Hello,

We build two-player prize crane cabinets and sell them from our catalogue to arcades. We need the working part of a new cabinet: a pair of two-arm grabbers, one red and one blue, with lights that players notice, each on its own overhead gantry, and a clear guard round each prize chute. We expect 4,000 pairs a year. It is a middle-priced product, so cost counts, but so do service calls.

Each grabber should cover at least 450 by 350 mm, reach down to the deck, open to at least 200 mm and carry 0.3 kg. No full run, across or down, may take over 4 s. At the top, the closed grabber must hang at least 200 mm above the chute guard. Arcade staff must be able to set the grip from feeble to firm without taking anything apart.

The cabinet is 1,800 mm wide and 950 mm deep inside, with a divider in the middle. The roof's underside is 1,167 mm above the deck. It takes M6 screws in front-to-back rows of three, 330 mm apart; we will put the rows where you want them. The chute openings are 250 mm across, at the front on either side of the divider, 324 mm between centres. Each bay gets isolated 24 V DC at 4 A, and commands by RS-485. Opening the door cuts the 24 V. Nothing may then fall, neither grabber nor prize.

Two fitters lift each bay's equipment into place, so keep it under 15 kg a bay. Sites are indoors, with lint and dust. Reckon with 300 plays a day for five years. A grabber must come off on site with hand tools.

We have the usual shop for this trade: machining, sheet metal and presses, plastics moulding, welding, painting and assembly. Regular suppliers do castings, forgings, extrusions, sintered parts, springs, rubber, plating, plastic sheet work and electronics.

Regards,
Product manager, prize cranes

The designer's answer:

**What has to be lifted and moved**

I estimate the head with its arms at 1.1 kg. With 0.44 kg of guide tubes and a 0.3 kg prize, the hoist lifts 1.84 kg, or 18 N. All that moves in a bay comes to about 7 kg. Five years at 300 plays a day is 550,000 plays. At 6 s of hoisting each, the hoist motor runs for about 900 hours.

**A 477 mm drop under a low roof**

The gantry takes the top 182 mm under the roof. The closed tips then hang 466 mm above the deck and the fully open ones about 471 mm. A stroke of 471 mm would leave the open tips 0.2 mm above the deck, so the head gets 477 mm.

A bare line is cheapest, but the head would swing and twist. One rigid tube would have to rise 477 mm through the trolley, and the roof is only 180 mm above the trolley's floor. So the head hangs on a line, guided by a telescope.

The outer tube can be 265 mm long. Two moving stages would need 239 mm of stroke each and 50 mm of overlap, which is 289 mm and doesn't fit. Three stages of 159 mm do, and give 477 mm.

The brass tubes are 35, 30, 25 and 20 mm across with 1 mm walls. They slide on acetal caps and bushes with 0.4 mm of play. A screw head on each moving tube runs in a slot of the next larger one. It stops twisting and ends the stage's stroke.

The play costs some sway. At full drop the guides of the three stages span 79, 65 and 52 mm, with 730, 572 and 413 mm below them to the tips. That gives 0.4 × (730/79 + 572/65 + 413/52) = 10 mm, to be tested.

**Hoist**

A 24 V worm gearmotor turns a 30 mm drum at 100 rpm. With 1.5 mm line the working radius is 15.75 mm, so the head moves at 165 mm/s. The load is 18 N plus 7.4 N from the spring of the top stop. 25.5 N × 15.75 mm = 0.40 N m, against 0.6 N m rated. The current limit caps the line at 54 N. The self-locking worm is meant to hold the head without power.

When the head lands, the line must not jump off. It passes over a pulley in a sprung lever that rises as soon as the line slackens, opens a switch and takes up line while the drum stops. The covers round pulley and drum leave gaps narrower than the line.

At the top, the rising tubes lift a hollow plunger off a second switch. The hoist stops 8 mm later, with 12 mm in hand.

**Two carriages on round rails**

A bridge runs left to right and carries a trolley that runs front to back. I considered fixed toothed belts. They hold position better, but a jammed carriage then loads its motor. Round belts and grooved acetal wheels on 12 mm steel rails simply slip.

The same gearmotor drives all four wheels of a carriage through two round belts. The 30 mm wheels turn once in 0.6 s, which gives π × 30 / 0.6 = 157 mm/s. Starting 7 kg in 0.3 s takes 7 × 0.157 / 0.3 = 3.7 N, and rolling and cable drag under 3 N. The belt passes 10 N, and the bridge's wheels slip at a fifth of the weight on them, about 14 N. The lighter trolley needs some 5 N, and its wheels slip at about 8 N.

With the trolley at one end of the bridge, one fixed rail carries about 50 N. It sags 50 × 748³ / (48 × 210,000 × 1,018) = 2 mm. An 8 mm rail would sag five times as much.

Keepers reach under the rails with 0.8 mm of play. End switches trip 32 mm before the buffers; the carriage stops in 24 mm, 8 mm short of them.

**A grip that holds without current**

A solenoid that pulls the arms shut is simple, but it drops the prize when the door opens. Here springs close the arms and a motor opens them. An eccentric with 9.1 mm of throw presses down a guide with two steel push plates, which bear on a tail pin of each arm. An arm that meets a prize stays behind, and the motor turns on.

At the strongest setting the arm springs pull 45 N each at full opening. The worst torque is about 2 × 37 N × 9.1 mm × 0.94 = 0.63 N m, and just under 1 N m with friction. The motor's limit is 1.4 N m. Half a turn at 30 rpm opens the arms in 1 s.

One arm alone may lift the guide, 33 mm off centre. Its two bearing points are 46.5 mm apart, so it would lock from a friction of 46.5 / (2 × 33) = 0.7. Acetal on steel has about 0.2.

Two screws in the top of the head draw the spring anchors up. The strongest setting gives 19.3 N × 22.4 mm = 0.43 N m per arm, or 3 N of squeeze at the tip; the weakest gives 0.2 N.

**Head, arms and chute guard**

The covers are ABS mouldings with walls of about 2 mm: bowl, eight-sided lamp band, coloured ring, turret and collar. Six lamps face the player. The arms are moulded in red or blue, ribbed and open at the back, with bent stainless scoops.

The chute guard is 280 mm across. A mould that size is dear for a plain shell, so it is cut by laser from 3 mm acrylic and rolled hot. Its rim slopes from 242 to 202 mm, and the seam lies at the outer rear, which makes a left and a right guard.

**Making 4,000 pairs**

That is 8,000 heads and gantries a year, enough for moulds and press tools. Frames, levers and brackets are blanked and bent from 1.2 to 2 mm steel. Most threads in sheet get drawn collars, which saves nuts. Rails and axles are cut from bar. The cam is sintered and filled with oil. Motors, ball bearings, belts, switches, connectors and screws are bought.

**Cables**

One harness hangs in two loops, from the outer beam to the bridge and on to the trolley, which carries the drive board. A coiled cord with a round plug at each end goes down to the head. The six limit switches of bridge, trolley and hoist are closed while their axis may run, so a broken core stops it.

**Assembly and service**

The gantry is built on the bench: rails between beams, then the bridge with the trolley in it. It is lifted under the roof as one unit, with three M6 screws in each beam. The head is stacked on the pins of its rear plate, then covered. It joins the neck tube with two screws and a knot in the line. To take it off, lower it part of the way first, then pull one plug, undo the two screws, slide the neck tube up and untie the knot.

**Check against the brief**

- Field: met at the top of the stroke, 500 by 400 mm; at the deck the home corner is lost, as the next point says.
- Reach to the deck: missed in the home corner, where the head would strike the chute guard within about 285 mm sideways and 205 mm rearward of home. Unless the buyer lets this corner count toward the 450 by 350 mm, the trolley must get 160 mm more travel before release, for 560 - 205 = 355 mm behind the guard. The longer run takes 560 / 157 + 0.3 = 3.9 s, which holds only if the loaded motor keeps 97 rpm, to be tested. With the beams' spare front ends cut off at the axles, the gantry is then 820 + 160 - 50 = 930 mm deep in a 950 mm cabinet. The guards' front feet stand 24 mm ahead of that, which makes 954 mm, so they must move. Left and right beams and a longer harness loop that clears the head have to be worked out too, and the buyer must say how far the chutes lie from the front wall. The model still has the shorter trolley travel. Elsewhere the reach is met by calculation, with 11 mm to spare with the arms closed and about 6 mm with them fully open.
- Opening: met, about 240 mm at the tips.
- 0.3 kg: met by calculation. Under the closed scoops each arm carries 1.5 N × 54 mm = 0.08 N m, against 0.43 N m at the strongest setting. Awkward prizes are to be tested.
- Runs under 4 s: met, 3.5 s for the longest travel and 3.0 s for the drop.
- 200 mm over the guard: met, 224 mm at the highest point of the rim.
- Grip setting: met, with a 3 mm hexagon key from above. The closed gap of the arms is different: its stop screws are reached only with the head off and its turret removed.
- Cabinet: met in width and height. The pair is 1,632 mm wide and 820 mm deep, and fits if the chutes' centres lie 190 to 320 mm from the front wall, which the buyer must confirm. The screw rows go 31 and 805 mm either side of the cabinet's middle, their middle screws 220 mm behind the chutes' centres. The guards surround the chute openings.
- Red and blue, with lights: met.
- 24 V, 4 A: not shown. Three drives at 1.14 A, the grip at 0.43 A and about 0.1 A for the electronics make just under 4 A, if all four drives stand at their limits at once, and the limits' tolerance comes on top. The controller must never run the hoist with both carriages, which saves 1.14 A.
- RS-485: planned, by a twisted pair in the harness to the drive board; to be tested.
- Nothing falls without power: the springs keep the prize. The hoist's worm must hold 25.5 N × 15.75 mm = 0.40 N m at the top, where the stop's spring adds to the load; run-in motors must prove it, or the hoist needs a brake.
- 15 kg a bay: estimated at 11 to 12 kg, to be weighed.
- Head off with hand tools: met while the hoist runs. If it fails at the top, the tube can't rise clear of the knot; a release for the drum must be worked out.
- Five years, lint and dust: to be tested. The motors' brushes are the doubtful part, and the bearings' shields are the only seals. Before release the supplier must state the brushes' life against 900 hours, and the fatigue of the arm springs' hooks must be worked out.
- Cost: not costed.

There are no position sensors between the end switches. The controller therefore ends any move that outlasts its full travel by 0.3 s, and it must lower the head only where it is clear of the chute guard. It can judge that only by the running time from the end switches, so the margin that slip and motor speed call for is to be tested.

design.py (build123d, millimetres) builds the pieces and their assembly, and ends with product, the parts list, where each made piece names the folder of its shop programs. Its other words: bodies: what moves as one, the first standing still; joins: how the copies of a body hold; joints: a tree, each at 0 in the pose drawn; stops: copies that meet at the end of a range; couples: gears, screws, belts and cables; followers: pushed along until they touch; springs: their two ends; cables: drawn only; order: each copy with the way it comes from, and how far; show: about six seconds of the product at work; stands: false if it is held, hung or bolted down; mounted: what a wall, door or bench holds; part_of: the larger machine; yearly: how many are made in a year; spec: the ratings, loads, sizes and flows of such a product; drives: what moves each axis; tools: tool points with their payload; tolerances: datums, sizes and fits that matter, by piece. Part 1 of 3:

FILE: design.py
"""The red and the blue two-arm grabber of a two-player prize crane, each on its own overhead gantry."""

import functools
import math

from build123d import *


# ---------------------------------------------------------------- sizes
# Heights are measured from the line of lamps, with the head at the top of its stroke.
LAMP_Z = 620  # above the deck
# Each bay: where its head hangs, the way its bridge leaves home, how far its arms stand open, and how its cord's loop hangs.
BAYS = {"Blue": dict(x=0, outward=1, parted=16, loop=(0, 0, 0)), "Red": dict(x=-336, outward=-1, parted=1.5, loop=(12, 0, 12))}
CLEAR = {2: 2.4, 3: 3.4, 4: 4.5, 6: 6.6, 8: 8.4}  # clearance holes by thread
PILOT = 2.3  # for 2.9 tapping screws
TAP_COLLAR = {2: 0.8, 3: 1.3, 4: 1.7}  # drawn round tapped holes in sheet, which then hold more thread than a nut
DRAFT = 0.01  # of moulded bores and seats, per mm of length

# Covers
WALL = 2
COLLAR_TOP, COLLAR_TOP_R, COLLAR_FOOT_R = 84, 20, 23.5
STEP_TOP, STEP_R = 71, 40
TURRET_TOP, TURRET_TOP_R, TURRET_FOOT, TURRET_FOOT_R = 63, 47, 30, 55
WINDOW_TURNS = (42, -42, 138, -138)  # from the front
WINDOW_FOOT_R, WINDOW_LEAN, WINDOW_T = 51, 7.5, 0.5
WINDOW_HALF = [(19.5, 0.8), (16, 11), (11.5, 21), (6, 30, 4)]
PLATE_W, PLATE_FOOT, PLATE_TOP, PLATE_T = 24, 35.5, 59.5, 1
RING_FOOT, RING_TOP, RING_R = 18, 28, 58
LIP_R, LIP_H, LIP_PLAY = 55.2, 2.5, 0.5  # lips that centre the ring
SEAM_Z, BAND_R = -7.5, 71  # octagon, half across flats
BAND_ROWS = [(SEAM_Z, BAND_R), (7.5, 70.7), (16.5, 65), (RING_FOOT, 62.5)]
BAND_ROOM = [(SEAM_Z, 69), (6.9, 68.7), (14.9, 63.6), (RING_FOOT - WALL, 61.8)]
BOWL_TOP, BOWL_TOP_R, BOWL_FOOT, BOWL_FOOT_R = -19, 56, -48, 45.5
BOWL_ROWS = [(BOWL_TOP, 63), (-17.5, 65.5), (SEAM_Z, BAND_R)]
BOWL_ROOM = [(BOWL_TOP + WALL, 62), (-16, 64), (-10, 67.3), (SEAM_Z + LIP_H, 67.4)]
HOUSING_L, HOUSING_W, HOUSING_ROUND = 128, 32, 10
SLOT_W, SLOT_TOP, SLOT_FOOT = 22, 15, -38
LAMP_D, LAMP_PITCH, LAMP_TURNS = 8, 26, (-45, 0, 45)
LAMP_SEAT = 68.7  # inside of the band
TURRET_SCREWS = [(-15, 0), (15, 0)]
BOWL_SCREWS = [(x, y) for x in (-22, 22) for y in (-20, 20)]
BAND_SCREW_Y, BAND_WALL_LEAN = -19, math.degrees(math.atan2(BAND_R - BAND_ROWS[1][1], BAND_ROWS[1][0] - SEAM_Z))
CORD_ENTRY_X, CORD_ENTRY_Z = -18, 1
SOCKET_D, SOCKET_HOLE, SOCKET_OUT, SOCKET_IN, CORD_PLUG_L = 9, 9.1, 7, 9, 26  # subminiature round connector M9 x 0.5

# Arms: u runs from the pivot to the elbow, v square to it
PIVOT_X, PIVOT_Z = 55, -8
ARM_DROOP, UPPER_ARM, ELBOW_R, ARM_W, ARM_T = 42, 80, 14.5, 26, 12
ARM_ROOT, ARM_SCREWS = 3.5, [(7, -7.5), (7, 7.5)]
CROOK, CROOK_R = (67, -13), 4
WRIST, WRIST_TURN, WRIST_L, WRIST_T = (76.5, -95), 11, 25, 4.4
ARM_RIBS_U, ARM_RIBS_V = (26, 45, 63), (-20, -42, -62)
TRIM_D, TRIM_T, TRIM_W, TRIM_SCREW = 21, 0.5, 2.4, (77, -3)
TRIM_STRIPS = {"Upper arm strip": ((16, -9), (68, -6)), "Forearm strip": ((74.5, -12), (80, -89))}
SCOOP_T, SCOOP_BEND, SCOOP_L, SCOOP_W, TANG_L, TANG_W = 1, 57, 32, 38, 25.5, 11
SCOOP_SCREWS = (7, 18)

# Head frame and grip drive
FRAME_T, FRAME_GAP, FOOT_HALF, FOOT_L = 1.2, 24, 30, 14
FRAME_HALF = [(FOOT_HALF, -41.5), (43, -39, 3), (50, -14, 1.5), (61, -14, 3), (61, -2, 3), (54, 15, 3), (35, 22, 3), (35, 60, 3), (26, 66, 3)]
EAR_X, EAR_W, EAR_END = 68.75, 8, 4  # the front plate's ears, to which the band is screwed
LINK_T = 1.5  # holders, yoke and slack lever
YOKE_L, YOKE_H, YOKE_TOP = 70, 12, STEP_TOP - WALL
YOKE_SCREWS = [(-18, 61.5), (18, 61.5)]
SPACER_AF, STOP_X, STOP_Z, STOP_L = 8, 50, 11, 20
SPACERS = [(-STOP_X, STOP_Z), (STOP_X, STOP_Z), (-36, -34), (36, -34)]
WIRE_HOLES, WIRE_HOLE_D, PLUG_SLOT = [(-17.5, 51), (17.5, 51)], 9, 5.5  # the leads' plugs pass through the slot between the holes
TAIL_L, TAIL_UP, CAM_R, CAM_W, CAM_HUB_D = 23.5, 9, 16.9, 7, 13
TAIL_RISE = math.degrees(math.asin(TAIL_UP / TAIL_L))  # the tail swings as far below level as it starts above
TAIL = (-TAIL_L * math.cos(math.radians(TAIL_RISE)), TAIL_UP)
CAM_FREE = 0.2  # the cam backs off so far from the arms on their stop screws, and still catches one that snaps shut
THROW = TAIL_UP + CAM_FREE / 2
HOLDER_TOP, HOLDER_WEB = 10.5, (-7, 3)
HOLDER_CHEEK = [(3, 6, 0.8), (19, 4.2, 4), (1, -17, 4), (-8, -9, 6), (-28.5, 8, 4), (-22.5, 15.5, 4), (-12, 5.5, 1), (-7, 5.5, 1)]
LONG_PIN_D, SHORT_PIN_D, PIN_HOLE, PIN_HEAD_H = 4.95, 4, 5.1, 1.2
TAIL_PIN_L, TAIL_PIN_SEAT = 22, SHORT_PIN_D - 0.02
END_PLAY = 0.6  # of all that turns or slides between two plates, and under each pin's clip
BUSH_D, BUSH_BORE, BUSH_FLANGE_D, BUSH_FLANGE_H = 7, 5.15, 10, (FRAME_GAP - END_PLAY - ARM_T) / 2 - LINK_T
# The push guide runs on the cam's hub and on the guide pin, 46.5 mm apart. A tail pin that lifts it alone acts
# 33 mm to one side and would lock it from a friction of 0.7; acetal on steel has 0.2.
PUSH_DROP, PUSH_SPARE, PUSH_WALL, PUSH_IN, WING_REACH = 15, 0.3, 3, 8.5, 36
PUSH_TOP = PIVOT_Z + TAIL_UP + SHORT_PIN_D / 2 + PUSH_DROP  # arms closed
PUSH_HALF, FORK_H, PUSH_FOOT, PEG_D, PEGS = 23.5, 31, -44.5, 3.5, [(-21.5, -9), (21.5, -9)]
PEG_OVER = 0.07  # the pegs are moulded to size or so much over, never under: their press fit alone retains the push plates
GUIDE_PIN = (0, -20.5)
CAM_Z = PUSH_TOP + CAM_FREE + CAM_R - THROW
CAM_BACK, CAM_FRONT, CAM_SET_SCREW, CAM_WINDOW_D = PUSH_IN, 19, 6.5, 12
LOBE_R, LOBE_AT, LOBE_LEAD = 2.5, 7, 35  # a lever drops off the lobe just before each dead centre, and the motor stops on it
CAM_SWITCHES = [((18.5, CAM_Z - 8), 90, 1), ((-18.5, CAM_Z + 8), -90, 1)]  # place, turn, hand
ADJUSTER_X = 31
ANCHOR_BACK, ANCHOR_HOOK, ANCHOR_W, ANCHOR_T, ANCHOR_TAB = 6, 11, FRAME_GAP - END_PLAY, 2, 4
ANCHOR_SLOT = (44, 58.5)  # its ends give 0.2 and 3 N at the tip
TONGUE_W, TONGUE_BARB = 3, 4  # a spring's upper hook slips over the barb and hangs on the tongue
# Springs: wire, outside, active coils, free length, fitted length; the odd quarter coil sets the hooks crosswise
# The arm spring is wound with its coils just apart, so that no initial tension adds to the weakest grip.
ARM_SPRING = dict(wire=1.4, outer=13, active_coils=17.25, free_length=48.5, fitted_length=60, ends="hooks", initial_tension=0)  # 45 N at most: the hooks bear half their strength
LEVER_SPRING = dict(wire=0.6, outer=7, active_coils=19.75, free_length=25, fitted_length=43, ends="hooks")
PLUNGER_SPRING = dict(wire=0.9, outer=14, active_coils=6, free_length=38, fitted_length=23, ends="closed")

# Telescope
TUBE_D, TUBE_WALL, STAGE_STROKE = (35, 30, 25, 20), 1, 159
TUBE_FOOT = (100, 101, 101, COLLAR_TOP)
CAP_HEAD, CAP_PLUG, CAP_WALL, KEY_BOSS, KEY_DOWN, KEY_SLOT_W = 3, 10, 2, 5.4, 5, 5.8
# The rising tubes lift the plunger off the top switch after 2 mm, and the hoist stops 8 mm later. A further OVERTRAVEL
# is left before the plunger's clip meets its guide; the keys never reach the tops of their slots.
TROLLEY_FOOT, PLUNGER_DROP, PLUNGER_LIFT, OVERTRAVEL = 365, 28, 10, 12
TUBE_TOP = (TROLLEY_FOOT, *(TROLLEY_FOOT - PLUNGER_DROP - CAP_HEAD - k * (CAP_HEAD + CAP_PLUG) for k in range(3)))
GUIDE_L = (20, 12, 12)  # of the bushes; the outer one still holds the second tube at the end of the overtravel
GUIDE_LIP, GUIDE_LEAD, SLIDE_PLAY, PRESS = 1, 0.4, 0.4, 0.08
BARB, BARB_GROOVE = 0.3, 2.5  # on each bush; it snaps into a groove in its tube
BARB_AT = tuple(length - BARB_GROOVE for length in GUIDE_L)
FLANGE_D, FLANGE_T, FLANGE_SCREWS = 60, 6, [(25, 0), (0, 25), (-25, 0), (0, -25)]
NECK_SCREW_Z, HANGER_D, HANGER_TOP, HANGER_THREAD, HANGER_PITCH, HANGER_STUD = 92, 17.9, 112, 8, 1.25, 14
PILOT_D, PILOT_AF, PILOT_H = 13, 10, LINK_T - 0.2  # the hanger's two flats clock the head
LINE_BORE, KNOT_BORE, KNOT_ROOM_D, KNOT_Z, LINE_LEAD = 4, 2.5, 6, 102, 0.6

# Running gear of trolley and bridge: s along the travel, h up from the axles
SHEET_T, RAIL_D, AXLE_D, WHEELBASE, MOTOR_S = 2, 12, 8, 170, 30
BEARING_D, BEARING_W, BEARING_FLANGE = 16, 5, 1.1  # F688ZZ
BEARING_SEAT, WHEEL_BORE, AXLE_CHAMFER, AXLE_FLAT = BEARING_D - 0.01, AXLE_D + 0.03, 0.4, 3.5
WHEEL_R, WHEEL_FLANGE_R, WHEEL_NOSE, WHEEL_WEB, WHEEL_RIM, WHEEL_L, HUB_R = 15, 18.5, 2.5, 5, 23, 31, 8.3
BELT_D, BELT_AT, RAIL_AT, PULLEY_RIM, PULLEY_L = 3, 5.7, 15.9, 9, 17
SET_SCREW_IN, SET_SCREW_L, INSERT_D, INSERT_L = 4, 5, 4, 4  # M3 in a brass heat-set insert
TREAD_GIVE = 0.03  # the treads flatten under the weight
RAIL_DOWN, RAIL_OUT = WHEEL_R + RAIL_D / 2 - TREAD_GIVE, BEARING_FLANGE + RAIL_AT
KEEPER_L, KEEPER_LEG, KEEPER_LEDGE, KEEPER_TOP = 40, 20, 24, -RAIL_DOWN - RAIL_D / 2 - 0.8
KEEPER_SCREWS = [(-12, -41), (12, -41)]
# An end switch trips on its striker's ramp 32 mm before the buffer and runs on along the blade.
# The carriage stops in 24 mm, and so stands HOME_GAP short of the buffer.
BUFFER_D, BUFFER_H, HOME_GAP, SWITCH_IN = 12, 8, 8, 14
STRIKER_L, STRIKER_W, STRIKER_RAMP, STRIKER_LEAD, STRIKER_FOOT, STRIKER_SCREWS, STRIKER_SET = 45, 12, 9, 20, 30, (11, 23), 2
STRIKER_OFF = SHEET_T + 1 + STRIKER_W / 2  # from the outside of the wall that carries the switch
# Subminiature microswitches, with a leaf or a roller lever: each is pressed 2.2 mm of its 3.2
SWITCH_PITCH, SWITCH_T, SWITCH_HINGE, SWITCH_PRESS = 9.5, 6.4, (-8.35, 7.4), 2.2
LEVERS = {"Microswitch": dict(tip=(10, 11.5), r=0, swing=10), "End switch": dict(tip=(6.2, 13.6), r=2.4, swing=12)}
MOTOR_HUB_R = 7.8
# Worm gearmotors: box (ahead of the shaft, behind it, width, depth), can (diameter, length), screws, D-shaft (diameter, flat, length)
TRAVEL_MOTOR = dict(box=(20, 38, 40, 26), can=(31, 57), thread=4, holes=[(x, y) for x in (12, -30) for y in (-14, 14)], shaft=(8, 3, 28))
GRIP_MOTOR = dict(box=(15, 31, 32, 21.5), can=(24.4, 31), thread=3, holes=[(x, y) for x in (9, -24) for y in (-9, 9)], shaft=(6, 2.5, 23))
CONNECTORS = {"Connector": (27, 21), "Branch connector": (21, 14.5)}  # panel cut-outs of a 12-way and a 6-way Mate-N-Lok
HARNESS_D, P_CLIP_W, P_CLIP_T, P_CLIP_ARM = 7, 10, 1.2, 10

# Trolley: heights from the top of its floor
FLOOR = TROLLEY_FOOT + SHEET_T
TROLLEY_W, TROLLEY_L, TROLLEY_H, TROLLEY_MID, AXLE_UP = 114, 220, 112, 10, 90
TROLLEY_SWITCH_UP, CORD_OUTLET, TROLLEY_CLIP = 58, (17, 105), ((6, -80), 180)
HAND_HOLES, HAND_HOLE = [(-62, -58), (62, -58)], (56, 40)
HOIST_FACE, HOIST_SPAN, HOIST_H, HOIST_FOOT = -FRAME_GAP / 2, (-38, 91), 92, 28
HOIST_SCREWS = [(-31, -24), (-31, 66)]
DRUM_AT, DRUM_R, DRUM_FLANGE_R, DRUM_W, DRUM_L, LINE_D, WRAPS = (58, 26), 15, 20, 16, 23.5, 1.5, 6
KNOT_HOLE = (0, -DRUM_R - 2)
LINE_FEED = math.radians(DRUM_R + LINE_D / 2)  # mm of line to a degree of the drum
SHROUD_GAP, SHROUD_WALL, SHROUD_WINDOW, SHROUD_EAR_T, SHROUD_EAR_R, SHROUD_SCREWS = 0.7, 2, (85, 118), 2.5, 32, [(-27, 0), (27, 0)]
SHEAVE_R, SHEAVE_FLANGE_R, SHEAVE_RIM, SHEAVE_L = 9, 11.5, 11.2, 11.6
# The slack switch trips after 5 degrees of the lever's swing; the rest takes up 14 mm of line, and the drum stops in 8.
LEVER_PIVOT, LEVER_TAIL, LEVER_SWING, LEVER_STOP_R, LEVER_STOP_TURN = (-14, 62), 17, 25, 11, -70
LEVER_ARM, LEVER_TOP = SHEAVE_R - LEVER_PIVOT[0], SHEAVE_FLANGE_R + 0.9 + LINK_T
LEVER_BACK, LEVER_FOOT, LEVER_PAD = -6.5, -17, (-14, -8, 11)  # the pad for the switch: from, to, half width
LEVER_SPACERS = [(-19, 38), (32, 74)]
PLUNGER_D, PLUNGER_HEAD_D, PLUNGER_HEAD_H, PLUNGER_GUIDE_H, PLUNGER_GUIDE_R, PLUNGER_SEAT_D = 7.9, 20, 2, 19, 8, 12
# Both switches are held pressed while the hoist may run: by the plunger's head, and by the lever's pad.
TOP_SWITCH = ((-14.5, PLUNGER_GUIDE_H + SWITCH_PRESS - LEVERS["Microswitch"]["tip"][1]), 0, 1)
SLACK_SWITCH = ((-35, LEVER_PIVOT[1] + LEVER_TOP - SWITCH_PRESS + LEVERS["Microswitch"]["tip"][1]), 180, -1)

# Bridge and fixed frame
FIELD, BRIDGE_UP = (500, 400), 50
BRIDGE_TRAVEL, TROLLEY_TRAVEL = (size + 2 * HOME_GAP for size in FIELD)  # from buffer to buffer
BRIDGE_AXLE_Z = FLOOR + AXLE_UP + BRIDGE_UP
END_PLATE_W, END_PLATE_TOP, END_PLATE_FOOT, END_PLATE_LIP = 216, 25, -102, 16
BRIDGE_SWITCH_H, BRIDGE_CONNECTOR, BRIDGE_BUFFER_H, TROLLEY_BUFFER_H = -38, (-22, -72), 14, -92
BRIDGE_CLIPS = [((14, -88), 180), ((62, -88), 0)]  # place, turn
TROLLEY_GAUGE = TROLLEY_W + 2 * RAIL_OUT
TROLLEY_RAIL_L = TROLLEY_L + TROLLEY_TRAVEL + 2 * BUFFER_H
BRIDGE_W = TROLLEY_RAIL_L + 2 * SHEET_T
BRIDGE_MID = TROLLEY_MID + TROLLEY_TRAVEL / 2 - HOME_GAP
BRIDGE_GAUGE = BRIDGE_W + 2 * RAIL_OUT
BRIDGE_RAIL_L = END_PLATE_W + BRIDGE_TRAVEL + 2 * BUFFER_H
BEAM_L, BEAM_TOP, BEAM_FOOT, BEAM_FLANGE, BEAM_HOLES = 820, 40, -32, 22, (-330, 0, 330)
BEAM_CONNECTOR, BEAM_CLIP_H, BEAM_TAB = (385, 20), -46, (44, -56)  # the tabs at its ends carry the loop's clip
AXLE_PAST, RAIL_TAP = 32, 14

# Boards
BOARD_T, PLUG_PITCH, PLUG_H = 1.6, 2.5, 10
LAMP_BOARD_R, LAMP_BOARD_BACK, LAMP_BOARD_TOP = 66.5, -24, -1
LAMP_BOARD_SCREWS = [(-24, -54.5), (24, -54.5)]
LAMP_PLUGS = {"J1": (8, (-16, -35)), "J2": (2, (21, -35)), "J3": (4, (7, -35))}  # cord, motor, cam switches
DRIVE_BOARD, DRIVE_BOARD_Y, STANDOFF_H = (102, 58), -70, 10
DRIVE_BOARD_SCREWS = [(x, y) for x in (-46, 46) for y in (-24, 24)]
# harness, cord, trolley motor, hoist motor, trolley switches
DRIVE_PLUGS = {"J1": (12, (-24, 21)), "J2": (8, (28, 21)), "J3": (2, (10.5, 21)), "J4": (2, (0, 21)), "J5": (8, (-28, -23))}

# Coiled cord: its middle line from the trolley down behind the head, round below its level and up again
CORD_D, COIL_R, COIL_PITCH, LOOP_PITCH = 5, 9.5, 12, 7.5
COIL_LINE = [(17, 105, 312), (17, 105, 170), (21, 105, 60), (25, 105, -45), (20, 105, -80), (4, 105, -99), (-19, 105, -105), (-44, 105, -96), (-62, 105, -74), (-66, 105, -48)]

# Chute guards: clear shells under the home places, their rims rising toward the middle of the cabinet
GUARD_D, GUARD_WALL, GUARD_H, GUARD_SLOPE, GUARD_AT = 280, 3, 222, 8, (-6, -10)
GUARD_SEAM, GUARD_SEAM_W = 54, 0.5  # the seam stands so many degrees behind the lowest point of the rim
BRACKET_W, BRACKET_H, BRACKET_FOOT, BRACKET_SCREWS, BRACKET_TURNS = 20, 110, 24, (25, 95), (-90, 0, 90)

UP, DOWN, RIGHT, LEFT, BACK, FRONT = (0, 0, 1), (0, 0, -1), (1, 0, 0), (-1, 0, 0), (0, 1, 0), (0, -1, 0)
ON_BASE = (Align.CENTER, Align.CENTER, Align.MIN)
UNDER_BASE = (Align.CENTER, Align.CENTER, Align.MAX)


# ---------------------------------------------------------------- sketches
def outline(*corners):
    """A polygon; a third number rounds that corner."""
    points = [c[:2] for c in corners]
    if sum(a[0] * b[1] - a[1] * b[0] for a, b in zip(points, points[1:] + points[:1])) < 0:
        points.reverse()
    with BuildSketch() as sketch:
        Polygon(*points, align=None)
        for x, y, radius in (c for c in corners if len(c) == 3):
            fillet(sketch.vertices().sort_by_distance((x, y, 0))[0], radius)
    return sketch.sketch


def symmetric(half):
    return outline(*half, *[(-x, *rest) for x, *rest in reversed(half)])


def holes(*sets):
    """Circles: each set is a diameter and its places."""
    with BuildSketch() as sketch:
        for diameter, places in sets:
            with Locations(*places):
                Circle(diameter / 2)
    return sketch.sketch


def tap_collars(thread, t, places):
    with BuildSketch() as sketch:
        add(holes((thread + t, places)))
        add(holes((thread, places)), mode=Mode.SUBTRACT)
    return sketch.sketch


def channel(width, height, t):
    """A U of sheet that opens upward, its outside on the origin; the bends have an inner radius of t."""
    with BuildSketch() as sketch:
        add(outline((-width / 2, height), (-width / 2, 0, 2 * t), (width / 2, 0, 2 * t), (width / 2, height)))
        add(outline((t - width / 2, height), (t - width / 2, t, t), (width / 2 - t, t, t), (width / 2 - t, height)), mode=Mode.SUBTRACT)
    return sketch.sketch


def angle(along_x, along_y, t):
    """An L of sheet with its outer corner on the origin; the signs say where the legs point."""
    tx, ty = math.copysign(t, along_x), math.copysign(t, along_y)
    return outline((0, 0, 2 * t), (along_x, 0), (along_x, ty), (tx, ty, t), (tx, along_y), (0, along_y))


def d_section(motor, play=0.02):
    """The room for a motor's D-shaft."""
    d, flat, _ = motor["shaft"]
    with BuildSketch() as section:
        Circle(d / 2 + play)
        with Locations((0, flat + play)):
            Rectangle(d, d, align=(Align.CENTER, Align.MIN), mode=Mode.SUBTRACT)
    return section.sketch


def d_bore(length):
    """A moulded bore for a travel motor's shaft: close at the set screw, with the least draft toward the motor."""
    with BuildPart() as bore:
        extrude(Plane.XY.offset(length) * d_section(TRAVEL_MOTOR), length, dir=DOWN, taper=-0.55)
    return bore.part


def double_d(diameter, across):
    with BuildSketch() as section:
        Circle(diameter / 2)
        Rectangle(diameter, across, mode=Mode.INTERSECT)
    return section.sketch


def tongue(hook):
    """One side of a spring's tongue that points along x, from its root to its tip."""
    side, barb = TONGUE_W / 2, TONGUE_BARB / 2
    return [(hook - 1.5, side + 1), (hook - 1.5, side, 0.3), (hook + 1.2, side), (hook + 1.7, barb), (hook + 3, barb, 0.5)]


def hook_rise(spring):
    """From the top of a tongue to the middle of the wire of the hook that hangs on it."""
    inside = spring["outer"] - 2 * spring["wire"]
    return (inside + spring["wire"] - math.sqrt(inside**2 - TONGUE_W**2)) / 2


def turned(point, degrees):
    c, s = math.cos(math.radians(degrees)), math.sin(math.radians(degrees))
    return (point[0] * c - point[1] * s, point[0] * s + point[1] * c)


def pattern(points, origin, degrees=0):
    return [(origin[0] + x, origin[1] + y) for x, y in (turned(p, degrees) for p in points)]


def switch_holes(switches):
    return [p for place, turn, _ in switches for p in pattern([(-SWITCH_PITCH / 2, 0), (SWITCH_PITCH / 2, 0)], place, turn)]


def end_switches(length, height):
    """The two switches inside a wall, their rollers up and toward its ends: place, turn and hand."""
    return [((way * (length / 2 - SWITCH_IN), height), 0, way) for way in (1, -1)]


def striker_height(switch_height):
    """The underside of the blade that holds an end switch pressed."""
    lever = LEVERS["End switch"]
    return switch_height + lever["tip"][1] + lever["r"] - SWITCH_PRESS


def striker_screws(s, height):
    """At both sides, so that opposite plates are alike."""
    return [(way * s, height + up) for way in (1, -1) for up in STRIKER_SCREWS]


def clip_screw(place, turn):
    return pattern([(P_CLIP_ARM, 0)], place, turn)[0]


def running_gear_holes(motor):
    bearings = (BEARING_SEAT, [(-WHEELBASE / 2, 0), (WHEELBASE / 2, 0)])
    drive = [(10, [(MOTOR_S, 0)]), (CLEAR[4], pattern(TRAVEL_MOTOR["holes"], (MOTOR_S, 0)))]
    return holes(bearings, (4, KEEPER_SCREWS), *(drive if motor else []))


def side_plane(origin, outward):
    """An upright plane whose z points outward and whose y points up."""
    return Plane(origin, x_dir=Vector(UP).cross(Vector(outward)), z_dir=outward)


# ---------------------------------------------------------------- covers
def octagon_body(rows):
    """A faceted body through rows of height and half width across flats."""
    with BuildPart() as body:
        for z, half in rows:
            with BuildSketch(Plane.XY.offset(z)) as section:
                RegularPolygon(half, 8, major_radius=False, rotation=22.5)
                fillet(section.vertices(), half - 58)
        loft(ruled=True)
    return body.part


def window_plane(turn, inset=0):
    """The flat under a window: its origin in the middle of the lower edge, z outward."""
    return Plane(Rot(0, 0, turn) * Pos(0, inset - WINDOW_FOOT_R, TURRET_FOOT) * Rot(90 - WINDOW_LEAN, 0, 0))


def turret_radius(z):
    return TURRET_FOOT_R + (TURRET_TOP_R - TURRET_FOOT_R) * (z - TURRET_FOOT) / (TURRET_TOP - TURRET_FOOT)


def turret_body():
    with BuildPart() as body:
        revolve(Plane.XZ * outline((0, TURRET_FOOT), (TURRET_FOOT_R, TURRET_FOOT), (TURRET_TOP_R, TURRET_TOP, 2.5), (STEP_R + 0.5, TURRET_TOP), (STEP_R - 0.5, STEP_TOP, 2.5), (0, STEP_TOP)), Axis.Z)
        for turn in WINDOW_TURNS:
            split(bisect_by=window_plane(turn), keep=Keep.BOTTOM)
        revolve(Plane.XZ * outline((0, RING_TOP - LIP_H), (LIP_R, RING_TOP - LIP_H), (LIP_R, RING_TOP), (RING_R - 0.3, RING_TOP), (RING_R - 0.5, TURRET_FOOT, 1), (0, TURRET_FOOT)), Axis.Z)
    return body.part


def make_turret():
    with BuildPart() as room:
        revolve(Plane.XZ * outline((0, RING_TOP), (LIP_R - WALL - 0.1, RING_TOP), (TURRET_TOP_R - 1.6, TURRET_TOP - WALL, 1), (STEP_R - 1.4, TURRET_TOP - WALL), (STEP_R - 2.3, YOKE_TOP, 0.5), (0, YOKE_TOP)), Axis.Z)
        for turn in WINDOW_TURNS:
            split(bisect_by=window_plane(turn, WALL), keep=Keep.BOTTOM)
        with Locations((0, 0, RING_TOP)):
            Cylinder(LIP_R - WALL, LIP_H, align=UNDER_BASE)
    with BuildPart() as turret:
        add(turret_body())
        add(room.part, mode=Mode.SUBTRACT)
        top = holes((HANGER_D + 0.3, [(0, 0)]), (CLEAR[3], TURRET_SCREWS), (7.6, [(-ADJUSTER_X, 0), (ADJUSTER_X, 0)]))
        extrude(Plane.XY.offset(YOKE_TOP) * top, WALL, mode=Mode.SUBTRACT)
    return turret.part


def make_collar():
    top, foot, bore = COLLAR_TOP, STEP_TOP, HANGER_D / 2 + 0.15
    with BuildPart() as collar:
        revolve(Plane.XZ * outline((bore, top), (COLLAR_TOP_R, top, 2.5), (COLLAR_FOOT_R, foot), (COLLAR_FOOT_R - WALL, foot), (COLLAR_TOP_R - 1.5, top - WALL, 0.8), (bore, top - WALL)), Axis.Z)
    return collar.part


def make_window():
    with BuildPart() as window:
        extrude(symmetric([(*WINDOW_HALF[0], 1), *[(*p, 20) for p in WINDOW_HALF[1:-1]], WINDOW_HALF[-1]]), WINDOW_T)
    return window.part


def make_number_plate():
    with BuildPart() as plate:
        revolve(Plane.XZ * outline(*[(turret_radius(z) + out, z) for z, out in ((TURRET_FOOT, 0), (TURRET_FOOT, PLATE_T), (TURRET_TOP, PLATE_T), (TURRET_TOP, 0))]), Axis.Z)
        with BuildSketch(Plane.XZ):
            with Locations((0, (PLATE_FOOT + PLATE_TOP) / 2)):
                RectangleRounded(PLATE_W, PLATE_TOP - PLATE_FOOT, 1)
        extrude(amount=RING_R, mode=Mode.INTERSECT)
    return plate.part


def make_accent_ring():
    with BuildPart() as ring:
        revolve(Plane.XZ * outline((LIP_R + LIP_PLAY + 0.2, RING_FOOT), (RING_R + 0.2, RING_FOOT), (RING_R - 0.1, RING_TOP), (LIP_R + LIP_PLAY, RING_TOP)), Axis.Z)
    return ring.part


def lamp_planes():
    """Where the lamps' flanges seat, from left to right; z points outward."""
    return [Plane(Rot(0, 0, turn) * Pos(side * LAMP_PITCH / 2, -LAMP_SEAT, 0) * Rot(90, 0, 0)) for turn in LAMP_TURNS for side in (-1, 1)]


def band_radius(z):
    """Half across the flats of its upright face."""
    return BAND_R - (z - SEAM_Z) * math.tan(math.radians(BAND_WALL_LEAN))


CORD_ENTRY = Plane(Pos(CORD_ENTRY_X, band_radius(CORD_ENTRY_Z), CORD_ENTRY_Z) * Rot(BAND_WALL_LEAN - 90, 0, 0))
BAND_SCREWS = [side_plane((way * band_radius(-2), BAND_SCREW_Y, 0), (way, 0, 0)) for way in (1, -1)]


def arm_slots(closed_at, open_at):
    """The slots for the arms, which widen toward the seam."""
    wide = SLOT_W / 2 + 0.02 * abs(open_at - closed_at)
    with BuildPart() as slots:
        section = symmetric([(SLOT_W / 2, closed_at, 2), (wide, open_at)])
        for way in (1, -1):
            extrude(Plane.YZ.offset(way * (PIVOT_X + 3)) * section, 20, dir=(way, 0, 0))
    return slots.part


def band_body():
    with BuildPart() as body:
        add(octagon_body(BAND_ROWS))
        with Locations((0, 0, RING_FOOT)):
            Cylinder(LIP_R, LIP_H, align=ON_BASE)
    return body.part


def band_blank():
    boss_h = RING_FOOT - WALL - LAMP_BOARD_TOP
    with BuildPart() as band:
        add(band_body())
        add(octagon_body(BAND_ROOM), mode=Mode.SUBTRACT)
        with Locations((0, 0, RING_FOOT - WALL)):
            Cone(LIP_R - WALL + 0.1, LIP_R - WALL, WALL + LIP_H, align=ON_BASE, mode=Mode.SUBTRACT)
        add(arm_slots(SLOT_TOP, SEAM_Z - 1), mode=Mode.SUBTRACT)
        with Locations(*[(x, y, LAMP_BOARD_TOP) for x, y in LAMP_BOARD_SCREWS]):  # bosses for the lamp board
            Cone(2.9, 3.15, boss_h, align=ON_BASE)
            Cone(PILOT / 2 + 0.05, PILOT / 2 - 0.1, boss_h - 3, align=ON_BASE, mode=Mode.SUBTRACT)
    return band.part


def make_lamp_band():
    with BuildPart() as band:
        add(band_blank())
        with Locations(*lamp_planes()):
            Cylinder(LAMP_D / 2, 8, mode=Mode.SUBTRACT)
        with Locations(CORD_ENTRY):
            Cylinder(SOCKET_HOLE / 2, 8, mode=Mode.SUBTRACT)
        with Locations(*BAND_SCREWS):
            Cylinder(CLEAR[2] / 2, 8, mode=Mode.SUBTRACT)
    return band.part


def bowl_body(inset=0):
    """The outside of the bowl, or with an inset the room in it."""
    foot, top, half_l, half_w = BOWL_FOOT + inset, BOWL_TOP + inset, HOUSING_L / 2 - inset, HOUSING_W / 2 - inset
    with BuildPart() as housing:
        extrude(Plane.XZ * symmetric([(half_l - 0.5, foot, HOUSING_ROUND - inset), (half_l + 0.3, top + 1.5)]), HOUSING_W, both=True)
        extrude(Plane.YZ * symmetric([(half_w, foot, 2.5 - inset), (half_w + 0.6, top + 1.5)]), HOUSING_L, both=True, mode=Mode.INTERSECT)
    with BuildPart() as body:
        add(octagon_body(BOWL_ROOM if inset else BOWL_ROWS))
        revolve(Plane.XZ * outline((0, foot), (BOWL_FOOT_R - 0.7 * inset, foot, 3 - inset), (BOWL_TOP_R - 0.7 * inset, top), (0, top)), Axis.Z)
        add(housing.part)
        if not inset:
            add(octagon_body([(SEAM_Z, BAND_R - WALL - 0.15), (SEAM_Z + LIP_H, BAND_R - WALL - 0.25)]))  # lip inside the band
    return body.part


def make_bowl():
    with BuildPart() as bowl:
        add(bowl_body())
        add(bowl_body(WALL), mode=Mode.SUBTRACT)
        add(arm_slots(SLOT_FOOT, SEAM_Z + LIP_H + 1), mode=Mode.SUBTRACT)
        extrude(Plane.XY.offset(BOWL_FOOT) * holes((CLEAR[3], BOWL_SCREWS)), WALL, mode=Mode.SUBTRACT)
    return bowl.part


# ---------------------------------------------------------------- arms
# The seat of the scoop: x runs down the wrist, z points to the inside of the grip.
WRIST_PLANE = Plane((*WRIST, ARM_T / 2), x_dir=(*turned((0, -1), WRIST_TURN), 0), z_dir=(*turned((-1, 0), WRIST_TURN), 0))


def arm_outline():
    inner_end, outer_end, heel, knuckle = pattern([(0, -WRIST_L), (WRIST_T, -WRIST_L), (WRIST_T, -2), (8.5, 3)], WRIST, WRIST_TURN)
    elbow = (UPPER_ARM + ELBOW_R + 1.7, ELBOW_R + 0.3, ELBOW_R)
    return outline((ARM_ROOT, -ARM_W / 2, 2), (*CROOK, CROOK_R), WRIST, (*inner_end, 1), (*outer_end, 1.5), (*heel, 2), (*knuckle, 3), elbow, (ARM_ROOT, ARM_W / 2, 2))


def strip_outline(name, margin=0):
    a, b = TRIM_STRIPS[name]
    with BuildSketch() as sketch:
        with Locations(Pos((a[0] + b[0]) / 2, (a[1] + b[1]) / 2)):
            SlotCenterToCenter(math.dist(a, b), TRIM_W + 2 * margin, rotation=math.degrees(math.atan2(b[1] - a[1], b[0] - a[0])))
    return sketch.sketch


def arm_body():
    with BuildPart() as body:
        extrude(arm_outline(), ARM_T, taper=0.6)
        with Locations(WRIST_PLANE * Pos(WRIST_L / 2, 0, 0)):
            Box(WRIST_L, ARM_T, 1, align=ON_BASE, mode=Mode.SUBTRACT)
        for recess in (holes((TRIM_D + 0.3, [(UPPER_ARM, 0)])), *(strip_outline(name, 0.15) for name in TRIM_STRIPS)):
            extrude(Plane.XY.offset(ARM_T - TRIM_T) * recess, TRIM_T, mode=Mode.SUBTRACT)
    return body.part


def arm_blank():
    with BuildSketch() as pockets:  # ribbed and open at the back
        add(outline((ARM_ROOT + 7.5, 2 - ARM_W / 2), (CROOK[0] + 1.8, CROOK[1] + 2), *pattern([(1.5, 0), (3, 0), (6.7, 4.2)], WRIST, WRIST_TURN), (UPPER_ARM + ELBOW_R - 0.5, ELBOW_R - 1.7, ELBOW_R - 2), (ARM_ROOT + 7.5, ARM_W / 2 - 2)))
        with Locations(*[(u, 0) for u in ARM_RIBS_U]):
            Rectangle(1.1, 2 * ARM_W, mode=Mode.SUBTRACT)
        with Locations(*[(UPPER_ARM, v) for v in ARM_RIBS_V]):
            Rectangle(2 * ARM_W, 1.1, mode=Mode.SUBTRACT)
    with BuildPart() as arm:
        add(arm_body())
        for face in pockets.faces():
            extrude(face, ARM_T - 2.3, dir=UP, taper=0.6, mode=Mode.SUBTRACT)
        with Locations((ARM_ROOT + 3.7, 0)):
            Cone(2.4, 2.3, ARM_T - 2.3, align=ON_BASE, mode=Mode.SUBTRACT)
        with Locations(*ARM_SCREWS):
            Cone(1.75, 1.6, ARM_T, align=ON_BASE, mode=Mode.SUBTRACT)
        with Locations((*TRIM_SCREW, 4)):
            Cone(2.8, 2.9, ARM_T - 6, align=ON_BASE)
            Cone(PILOT / 2 + 0.05, PILOT / 2 - 0.05, ARM_T - 4, align=ON_BASE, mode=Mode.SUBTRACT)
    return arm.part


def make_right_arm():
    with BuildPart() as arm:
        add(arm_blank())
        with Locations(*[WRIST_PLANE * Pos(s, 0, -WRIST_T / 2) for s in SCOOP_SCREWS]):
            Cylinder(INSERT_D / 2, WRIST_T + 1, mode=Mode.SUBTRACT)  # for inserts
    return arm.part


def make_left_arm():
    return mirror(make_right_arm(), about=Plane.XY)


def make_elbow_trim():
    with BuildPart() as trim:
        extrude(holes((TRIM_D, [(UPPER_ARM, 0)])), TRIM_T)
        extrude(holes((3.2, [TRIM_SCREW])), TRIM_T, mode=Mode.SUBTRACT)
    return trim.part


def make_strip(name):
    with BuildPart() as strip:
        extrude(strip_outline(name), TRIM_T)
    return strip.part


def make_scoop():
    root_w, bend_axis = SCOOP_W - 3, Axis((TANG_L, 0, 2 * SCOOP_T), FRONT)
    blade = Plane(Pos(TANG_L, 0, 2 * SCOOP_T) * Rot(0, -SCOOP_BEND, 0) * Pos(0, 0, -2 * SCOOP_T))
    with BuildPart() as scoop:
        extrude(outline((0, -TANG_W / 2, 3), (TANG_L, -root_w / 2), (TANG_L, root_w / 2), (0, TANG_W / 2, 3)), SCOOP_T)
        revolve(scoop.faces().sort_by(Axis.X)[-1], bend_axis, SCOOP_BEND)
        half = [(0, root_w / 2), (SCOOP_L / 3, SCOOP_W / 2 + 0.5, 18), (SCOOP_L, SCOOP_W / 2 - 6, 12.5)]
        extrude(blade * outline(*half, *[(x, -y, *r) for x, y, *r in reversed(half)]), SCOOP_T)
        extrude(holes((CLEAR[3], [(s, 0) for s in SCOOP_SCREWS])), SCOOP_T, mode=Mode.SUBTRACT)
    return scoop.part


# ---------------------------------------------------------------- head frame and grip drive
def frame_plate(way, *own_holes):
    """A frame plate with its foot, at the front (-1) or the rear (1)."""
    floor = BOWL_FOOT + WALL
    with BuildPart() as plate:
        foot = Pos(way * FRAME_GAP / 2, floor) * angle(way * FOOT_L, FRAME_HALF[0][1] - floor, FRAME_T)
        extrude(Plane.YZ * foot, FOOT_HALF, both=True)
        extrude(Plane.XZ.offset(-way * FRAME_GAP / 2) * symmetric(FRAME_HALF), FRAME_T, dir=(0, way, 0))
        pins = [(-PIVOT_X, PIVOT_Z), (PIVOT_X, PIVOT_Z), GUIDE_PIN]
        extrude(Plane.XZ * holes((PIN_HOLE, pins), (CLEAR[3], SPACERS + YOKE_SCREWS), (WIRE_HOLE_D, WIRE_HOLES), *own_holes), FRAME_GAP, both=True, mode=Mode.SUBTRACT)
        extrude(Plane.XY.offset(floor) * holes((PILOT, BOWL_SCREWS)), FRAME_T, mode=Mode.SUBTRACT)
        with BuildSketch(Plane.XZ):
            with Locations((0, WIRE_HOLES[0][1])):
                Rectangle(math.dist(*WIRE_HOLES), PLUG_SLOT)
            with Locations(*[(side * (ADJUSTER_X - ANCHOR_BACK + ANCHOR_TAB / 2), sum(ANCHOR_SLOT) / 2) for side in (1, -1)]):  # for the anchors' tabs
                RectangleRounded(ANCHOR_TAB + 0.7, ANCHOR_SLOT[1] - ANCHOR_SLOT[0], 0.3)
        extrude(amount=FRAME_GAP, both=True, mode=Mode.SUBTRACT)
    return plate.part


def make_front_plate():
    with BuildPart() as plate:
        add(frame_plate(-1, (21, [(0, CAM_Z)]), (2, switch_holes(CAM_SWITCHES))))
        extrude(Plane.XZ.offset(FRAME_GAP / 2) * tap_collars(2, FRAME_T, switch_holes(CAM_SWITCHES)), TAP_COLLAR[2], dir=BACK)
        for way in (1, -1):
            ear = Pos(way * EAR_X, -FRAME_GAP / 2) * angle(-way * (EAR_X - PIVOT_X), BAND_SCREW_Y - EAR_END + FRAME_GAP / 2, FRAME_T)
            extrude(ear, EAR_W / 2, both=True)
            inside = Plane.YZ.offset(way * (EAR_X - FRAME_T))
            extrude(inside * holes((2, [(BAND_SCREW_Y, 0)])), way * FRAME_T, mode=Mode.SUBTRACT)
            extrude(inside * tap_collars(2, FRAME_T, [(BAND_SCREW_Y, 0)]), -way * TAP_COLLAR[2])
    return plate.part


def make_rear_plate():
    return frame_plate(1, (9, [(0, CAM_Z)]), (CLEAR[3], pattern(GRIP_MOTOR["holes"], (0, CAM_Z), 90)))


def make_yoke():
    with BuildPart() as yoke:
        extrude(Plane.YZ * (Pos(0, YOKE_TOP) * Rot(0, 0, 180) * channel(FRAME_GAP, YOKE_H, LINK_T)), YOKE_L / 2, both=True)
        flange = [(ADJUSTER_X - ANCHOR_BACK - 2, YOKE_TOP - YOKE_H, 1), (ADJUSTER_X - ANCHOR_BACK - 2, YOKE_TOP - 4.5, 1), (YOKE_L / 2, YOKE_TOP - 4.5, 0.5), (YOKE_L / 2, YOKE_TOP)]
        extrude(Plane.XZ * symmetric(flange), FRAME_GAP, both=True, mode=Mode.INTERSECT)
        with BuildSketch(Plane.XY.offset(YOKE_TOP)):
            add(double_d(PILOT_D + 0.2, PILOT_AF + 0.1))
            add(holes((3, TURRET_SCREWS), (4.2, [(-ADJUSTER_X, 0), (ADJUSTER_X, 0)])))
        extrude(amount=-LINK_T, mode=Mode.SUBTRACT)
        extrude(Plane.XZ * holes((3, YOKE_SCREWS)), FRAME_GAP, both=True, mode=Mode.SUBTRACT)
        extrude(Plane.XY.offset(YOKE_TOP - LINK_T) * tap_collars(3, LINK_T, TURRET_SCREWS), -TAP_COLLAR[3])
        for way in (1, -1):
            extrude(Plane.XZ.offset(way * (FRAME_GAP / 2 - LINK_T)) * tap_collars(3, LINK_T, YOKE_SCREWS), -way * TAP_COLLAR[3])
    return yoke.part


SPACER_TAP = 6.5


def make_spacer():
    """Faced to length and tapped at both ends, and across for a stop screw."""
    with BuildPart() as spacer:
        with BuildSketch():
            RegularPolygon(SPACER_AF / 2, 6, major_radius=False)
        extrude(amount=FRAME_GAP / 2, both=True)
        with Locations(Plane.XY.offset(FRAME_GAP / 2), Plane.YX.offset(FRAME_GAP / 2)):
            Hole(1.5, SPACER_TAP)
            Hole(1.25, SPACER_TAP + 1.5)
        Cylinder(1.5, SPACER_AF, rotation=(90, 0, 0), mode=Mode.SUBTRACT)
    return spacer.part


def make_holder():
    """Drawn with the arm closed, about its pivot. One cheek is tapped for the arm's screws."""
    width, screws = ARM_T + 2 * LINK_T, pattern(ARM_SCREWS, (0, 0), -ARM_DROOP)
    bend_foot = HOLDER_TOP - 2 * LINK_T
    with BuildPart() as holder:
        web = Pos(0, HOLDER_TOP) * Rot(0, 0, 180) * channel(width, 2 * LINK_T + 0.5, LINK_T)
        extrude(Plane.YZ.offset(HOLDER_WEB[0]) * web, HOLDER_WEB[1] - HOLDER_WEB[0])
        for way, screw_d in ((1, CLEAR[3]), (-1, 3)):
            with BuildSketch(Plane.XZ.offset(way * ARM_T / 2)):
                add(outline((HOLDER_WEB[0], bend_foot), (HOLDER_WEB[1], bend_foot), *HOLDER_CHEEK))
                add(holes((BUSH_D, [(0, 0)]), (TAIL_PIN_SEAT, [TAIL]), (screw_d, screws)), mode=Mode.SUBTRACT)
            extrude(amount=way * LINK_T)
        extrude(Plane.XZ.offset(-width / 2) * tap_collars(3, LINK_T, screws), TAP_COLLAR[3], dir=BACK)
    return holder.part


def make_push_guide():
    """Its wall runs behind the cam, with a fork round the hub and a slot on the guide pin; z points to the front.
    The cam bears on its shelf, and the shelf on the two push plates. Pegs and foot run between the frame plates."""
    face, reach, fork = PUSH_WALL - PUSH_IN, (FRAME_GAP - END_PLAY) / 2, CAM_HUB_D / 2 + 0.15
    wall = [(6, PUSH_FOOT, 1), (PUSH_HALF + 0.3, -PUSH_DROP, 3), (PUSH_HALF + 0.3, 0.5, 1), (fork + 4, FORK_H, 1.5), (fork + 0.6, FORK_H), (fork, FORK_H - 1.5), (fork, 0.5, 0.3)]
    lead, travel, pin_z = 0.4, 2 * THROW + PUSH_SPARE, GUIDE_PIN[1] - PUSH_TOP - CAM_FREE
    shelf = symmetric([(PUSH_HALF, 0.02), (PUSH_HALF, -PUSH_WALL - 0.12)])
    foot = symmetric([(4, PUSH_FOOT + 0.3), (4, PUSH_FOOT + 2.8)])
    with BuildPart() as guide:
        with BuildSketch(Plane.XY.offset(-PUSH_IN)):
            add(symmetric(wall))
            with Locations((0, pin_z + travel / 2)):
                SlotOverall(travel + LONG_PIN_D, LONG_PIN_D + 0.25, rotation=90, mode=Mode.SUBTRACT)
        extrude(amount=PUSH_WALL)
        extrude(Plane.XY.offset(face) * shelf, PUSH_IN + FRAME_T - face, dir=UP, taper=0.5)
        extrude(Plane.XY.offset(-PUSH_IN) * symmetric([(PUSH_HALF, 0), (PUSH_HALF, -PUSH_WALL)]), FRAME_T, dir=DOWN)
        for x, z in PEGS:
            rib = outline((x - 2, -1), (x - 2, z - 2.4, 1.9), (x + 2, z - 2.4, 1.9), (x + 2, -1))
            extrude(Plane.XY.offset(face) * rib, PUSH_IN - face, dir=UP, taper=0.5)
        extrude(Plane.XY.offset(face) * foot, reach - face, dir=UP, taper=0.5)
        extrude(Plane.XY.offset(-PUSH_IN) * foot, reach - PUSH_IN, dir=DOWN, taper=0.5)
        with Locations(*[Plane((*p, way * PUSH_IN), z_dir=(0, 0, way)) for p in PEGS for way in (1, -1)]):
            Cylinder((PEG_D + PRESS) / 2, FRAME_T + 0.3, align=ON_BASE)
            with Locations((0, 0, FRAME_T + 0.3)):
                Cone((PEG_D + PRESS) / 2, PEG_D / 2 - lead, reach - PUSH_IN - FRAME_T - 0.3, align=ON_BASE)
    return guide.part


def make_push_plate():
    """One on each side of the push guide; its ends bear on both tail pins."""
    with BuildPart() as plate:
        extrude(symmetric([(WING_REACH, -PUSH_DROP, 1), (WING_REACH, -8, 2), (PUSH_HALF + 3, -PUSH_WALL, 2)]), FRAME_T)
        extrude(holes((PEG_D, PEGS)), FRAME_T, mode=Mode.SUBTRACT)
    return plate.part


def cam_sections():
    """The eccentric, the hub with the rib that works the two switches, and the holes through them."""
    with BuildSketch() as hub:
        with Locations(Rot(0, 0, LOBE_LEAD)):
            Circle(CAM_HUB_D / 2)
        with Locations(turned((LOBE_AT, 0), LOBE_LEAD)):
            Circle(LOBE_R)
        fillet(hub.vertices().filter_by(lambda v: v.Y != 0 and abs(math.hypot(v.X, v.Y) - CAM_HUB_D / 2) < 0.01), 1)
    return holes((2 * CAM_R, [(0, THROW)])), hub.sketch, [d_section(GRIP_MOTOR), holes((CAM_WINDOW_D, [(0, THROW + CAM_HUB_D / 2)]))]


def cam_blank():
    """Sintered and oil-filled."""
    eccentric, hub, bores = cam_sections()
    with BuildPart() as cam:
        extrude(eccentric, CAM_W / 2, both=True)
        extrude(hub, CAM_FRONT)
        Cylinder(CAM_HUB_D / 2, CAM_BACK, align=UNDER_BASE)
        for bore in bores:
            extrude(bore, CAM_FRONT, both=True, mode=Mode.SUBTRACT)
    return cam.part


def make_cam():
    return with_cross_hole(cam_blank(), CAM_SET_SCREW, 3)


def make_anchor():
    """A nut whose pointed tabs run in the frame plates; the spring hangs on its tongue."""
    lead, tab_side = 1, ANCHOR_TAB - ANCHOR_BACK
    tab_end = FRAME_GAP / 2 + FRAME_T + lead
    tab = [(-ANCHOR_BACK, tab_end - lead), (lead - ANCHOR_BACK, tab_end), (tab_side - lead, tab_end), (tab_side, tab_end - lead)]
    half = [*tab, (tab_side, ANCHOR_W / 2), (4, ANCHOR_W / 2, 1.5), *tongue(ANCHOR_HOOK)]
    with BuildPart() as anchor:
        with BuildSketch():
            add(outline(*half, *[(x, -y, *r) for x, y, *r in reversed(half)]))
            Circle(2, mode=Mode.SUBTRACT)
        extrude(amount=ANCHOR_T)
        extrude(Plane.XY.offset(ANCHOR_T) * tap_collars(4, ANCHOR_T, [(0, 0)]), TAP_COLLAR[4])
    return anchor.part


CLIPS = {3.2: (7, 0.6), 4: (9, 0.7), 7: (14, 0.9)}  # DIN 6799: groove, then outside and thickness
# seat: the knurled length under the head that is pressed into a plate; lead: the length and taper of the point
LONG_PIN = dict(d=LONG_PIN_D, grip=FRAME_GAP + 2 * FRAME_T + END_PLAY, groove=4, head=8, seat=FRAME_T, lead=(1.8, 1))
LEVER_PIN = dict(d=LONG_PIN_D, grip=FRAME_GAP + 2 * SHEET_T + END_PLAY, groove=4, head=8, seat=SHEET_T, lead=(1.8, 1))
SHORT_PIN = dict(d=SHORT_PIN_D, grip=ARM_T + 2 * LINK_T + END_PLAY, groove=3.2, head=6.5, seat=0, lead=(0.4, 0.4))

def pin_shank(d, grip, seat, lead, **_):
    """Half of its outline from under the head to the point, without the groove."""
    end, knurl = grip + 1.8 + lead[0], (PIN_HOLE + PRESS) / 2
    under_head = [(knurl, 0), (knurl, 0.3 - seat), (d / 2, -seat)] if seat else [(d / 2, 0)]
    return under_head, [(d / 2, lead[0] - end), (d / 2 - lead[1], -end), (0, -end)]


def make_pin(d, grip, groove, head, **more):
    (under_head, point), slot = pin_shank(d, grip, **more), grip + CLIPS[groove][1] + 0.05
    with BuildPart() as pin:
        ring_groove = [(d / 2, -grip), (groove / 2, -grip), (groove / 2, -slot), (d / 2, -slot)]
        revolve(Plane.XZ * outline((0, PIN_HEAD_H), (head / 2, PIN_HEAD_H, 0.3), (head / 2, 0), *under_head, *ring_groove, *point), Axis.Z)
    return pin.part


def make_pivot_bush():
    seat, bore = (BUSH_D + PRESS) / 2, BUSH_BORE / 2
    with BuildPart() as bush:
        revolve(Plane.XZ * outline((bore, -LINK_T), (seat - 0.3, -LINK_T), (seat, 0.3 - LINK_T), (seat, 0), (BUSH_FLANGE_D / 2, 0), (BUSH_FLANGE_D / 2 - 0.1, BUSH_FLANGE_H), (bore + 0.3, BUSH_FLANGE_H), (bore, BUSH_FLANGE_H - 0.3)), Axis.Z)
    return bush.part


def make_spring(wire, outer, fitted_length, ends, **_):
    """The length runs to the middle of the hooks' wire."""
    r, hook = outer / 2, outer - wire if ends == "hooks" else 0
    end = [(0.36 * hook + wire / 2, 0.85 * hook), (r, hook - wire / 2)] if hook else [(r, 0)]
    side = end + [(x, fitted_length - z) for x, z in reversed(end)]
    with BuildPart() as spring:
        revolve(Plane.XZ * outline(*side, *[(x - wire, z) for x, z in reversed(side)]), Axis.Z)
        if hook:
            with Locations(Pos(0, 0, hook / 2) * Rot(90, 0, 0), Pos(0, 0, fitted_length - hook / 2) * Rot(0, 90, 0)):
                Torus(hook / 2, wire / 2)
            Box(2 * outer, 2 * outer, fitted_length, align=ON_BASE, mode=Mode.INTERSECT)
    return spring.part


def make_hanger():
    """The line comes in at the top and is knotted in the cross hole, which lies open once the head is off the neck."""
    body, stud, foot, lead = HANGER_D / 2, HANGER_THREAD / 2, YOKE_TOP - HANGER_STUD, 0.8
    with BuildPart() as hanger:
        side = [(body - lead, HANGER_TOP), (body, HANGER_TOP - lead), (body, YOKE_TOP), (stud, YOKE_TOP), (stud, foot + lead), (stud - lead, foot)]
        revolve(Plane.XZ * outline((0, HANGER_TOP), *side, (0, foot)), Axis.Z)
        extrude(Plane.XY.offset(YOKE_TOP) * double_d(PILOT_D, PILOT_AF), -PILOT_H)
        with Locations((0, 0, HANGER_TOP)):
            CounterSinkHole(KNOT_BORE / 2, KNOT_BORE / 2 + LINE_LEAD, HANGER_TOP - KNOT_Z, 90)
        extrude(Plane.XZ * holes((KNOT_ROOM_D, [(0, KNOT_Z)])), body, both=True, mode=Mode.SUBTRACT)
        extrude(Plane.YZ * holes((4, [(0, NECK_SCREW_Z)])), body, both=True, mode=Mode.SUBTRACT)
    return hanger.part


# ---------------------------------------------------------------- telescope: stage 0 is the outer tube, 3 the neck
def key_height(stage):
    return TUBE_TOP[stage] - KEY_DOWN


def key_slot(stage):
    """Lower and upper centre of the slot in which the next stage's key runs."""
    return key_height(stage + 1) - STAGE_STROKE + 0.1, key_height(stage + 1) + (OVERTRAVEL if stage == 0 else 0) + 2


def make_tube(stage):
    radius = TUBE_D[stage] / 2
    with BuildPart() as tube:
        with BuildSketch(Plane.XY.offset(TUBE_FOOT[stage])):
            Circle(radius)
            Circle(radius - TUBE_WALL, mode=Mode.SUBTRACT)
        extrude(amount=TUBE_TOP[stage] - TUBE_FOOT[stage])
        if stage < 3:  # groove for the bush's barb
            with Locations((0, 0, TUBE_FOOT[stage] + BARB_AT[stage] - 0.1)):
                Cylinder(radius - TUBE_WALL + BARB + 0.05, BARB_GROOVE, align=ON_BASE, mode=Mode.SUBTRACT)
        with BuildSketch(Plane.XZ):  # slot and key hole at the back
            if stage < 3:
                low, high = key_slot(stage)
                with Locations((0, (low + high) / 2)):
                    SlotCenterToCenter(high - low, KEY_SLOT_W, rotation=90)
            if stage > 0:
                add(holes((3.2, [(0, key_height(stage))])))
        extrude(amount=-radius, mode=Mode.SUBTRACT)
        if stage == 3:
            extrude(Plane.YZ * holes((4.2, [(0, NECK_SCREW_Z)])), radius, both=True, mode=Mode.SUBTRACT)
    return tube.part


def cap_blank(stage):
    """Plugs the top of its tube and slides in the next larger one."""
    head = TUBE_D[stage - 1] / 2 - TUBE_WALL - SLIDE_PLAY / 2
    plug, bore = TUBE_D[stage] / 2 - TUBE_WALL - 0.15, LINE_BORE / 2
    with BuildPart() as cap:
        outside = [(head - 0.5, CAP_HEAD), (head, CAP_HEAD - 0.5), (head, 0), (plug, 0), (plug - 0.1, -CAP_PLUG)]
        revolve(Plane.XZ * outline((bore, CAP_HEAD - 2 * LINE_LEAD), (bore + LINE_LEAD, CAP_HEAD), *outside, (plug - CAP_WALL + 0.1, -CAP_PLUG), (plug - CAP_WALL, 0.5), (bore, 0.5)), Axis.Z)
        boss = symmetric([(2.5, plug - KEY_BOSS, 1), (2.5, plug - 1)])  # for the key screw
        extrude(Plane.XY.offset(0.5) * boss, CAP_PLUG + 0.5, dir=DOWN, taper=0.7)
    return cap.part


def make_tube_cap(stage):
    return with_cross_hole(cap_blank(stage), -KEY_DOWN, 3)


def bush_diameters(stage):
    """Lip, seat, barb and bore."""
    inside = TUBE_D[stage] - 2 * TUBE_WALL
    return TUBE_D[stage] - 0.2, inside + PRESS, inside + 2 * BARB, TUBE_D[stage + 1] + SLIDE_PLAY


def make_tube_bush(stage):
    """Snapped into the foot of its tube; the next smaller one slides in it."""
    lip, seat, barb, bore = (d / 2 for d in bush_diameters(stage))
    length, barb_at = GUIDE_L[stage], BARB_AT[stage]
    with BuildPart() as bush:
        top = [(seat, barb_at), (barb, barb_at), (barb, barb_at + 0.5), (seat - GUIDE_LEAD, length), (bore + GUIDE_LEAD, length), (bore, length - GUIDE_LEAD)]
        revolve(Plane.XZ * outline((bore, -GUIDE_LIP), (lip, -GUIDE_LIP), (lip, 0), (seat, 0), *top), Axis.Z)
    return bush.part


def make_tube_flange():
    with BuildPart() as flange:  # four M4 on a 50 mm circle
        Cylinder(FLANGE_D / 2, FLANGE_T, align=ON_BASE)
        extrude(holes((TUBE_D[0] + 0.1, [(0, 0)]), (CLEAR[4], FLANGE_SCREWS)), FLANGE_T, mode=Mode.SUBTRACT)
    return flange.part


# ---------------------------------------------------------------- trolley and hoist
TROLLEY_SIDES = [side_plane((way * TROLLEY_W / 2, TROLLEY_MID, AXLE_UP), (way, 0, 0)) for way in (1, -1)]
TROLLEY_SWITCHES = end_switches(TROLLEY_L, TROLLEY_SWITCH_UP - AXLE_UP)
TROLLEY_CLIP_SCREW = clip_screw(*TROLLEY_CLIP)
STOP_POST = pattern([(LEVER_STOP_R, 0)], LEVER_PIVOT, LEVER_STOP_TURN)[0]
LEVER_HOOK = (LEVER_PIVOT[0] - LEVER_TAIL, LEVER_PIVOT[1] + LEVER_TOP + hook_rise(LEVER_SPRING))
POST_HOOK = (LEVER_HOOK[0], LEVER_HOOK[1] - LEVER_SPRING["fitted_length"])
LEVER_PINS = [LEVER_PIVOT, STOP_POST, (POST_HOOK[0], POST_HOOK[1] + (LONG_PIN_D + LEVER_SPRING["wire"]) / 2 + 0.02)]
HOIST_PLANE = Plane.YZ.offset(HOIST_FACE)
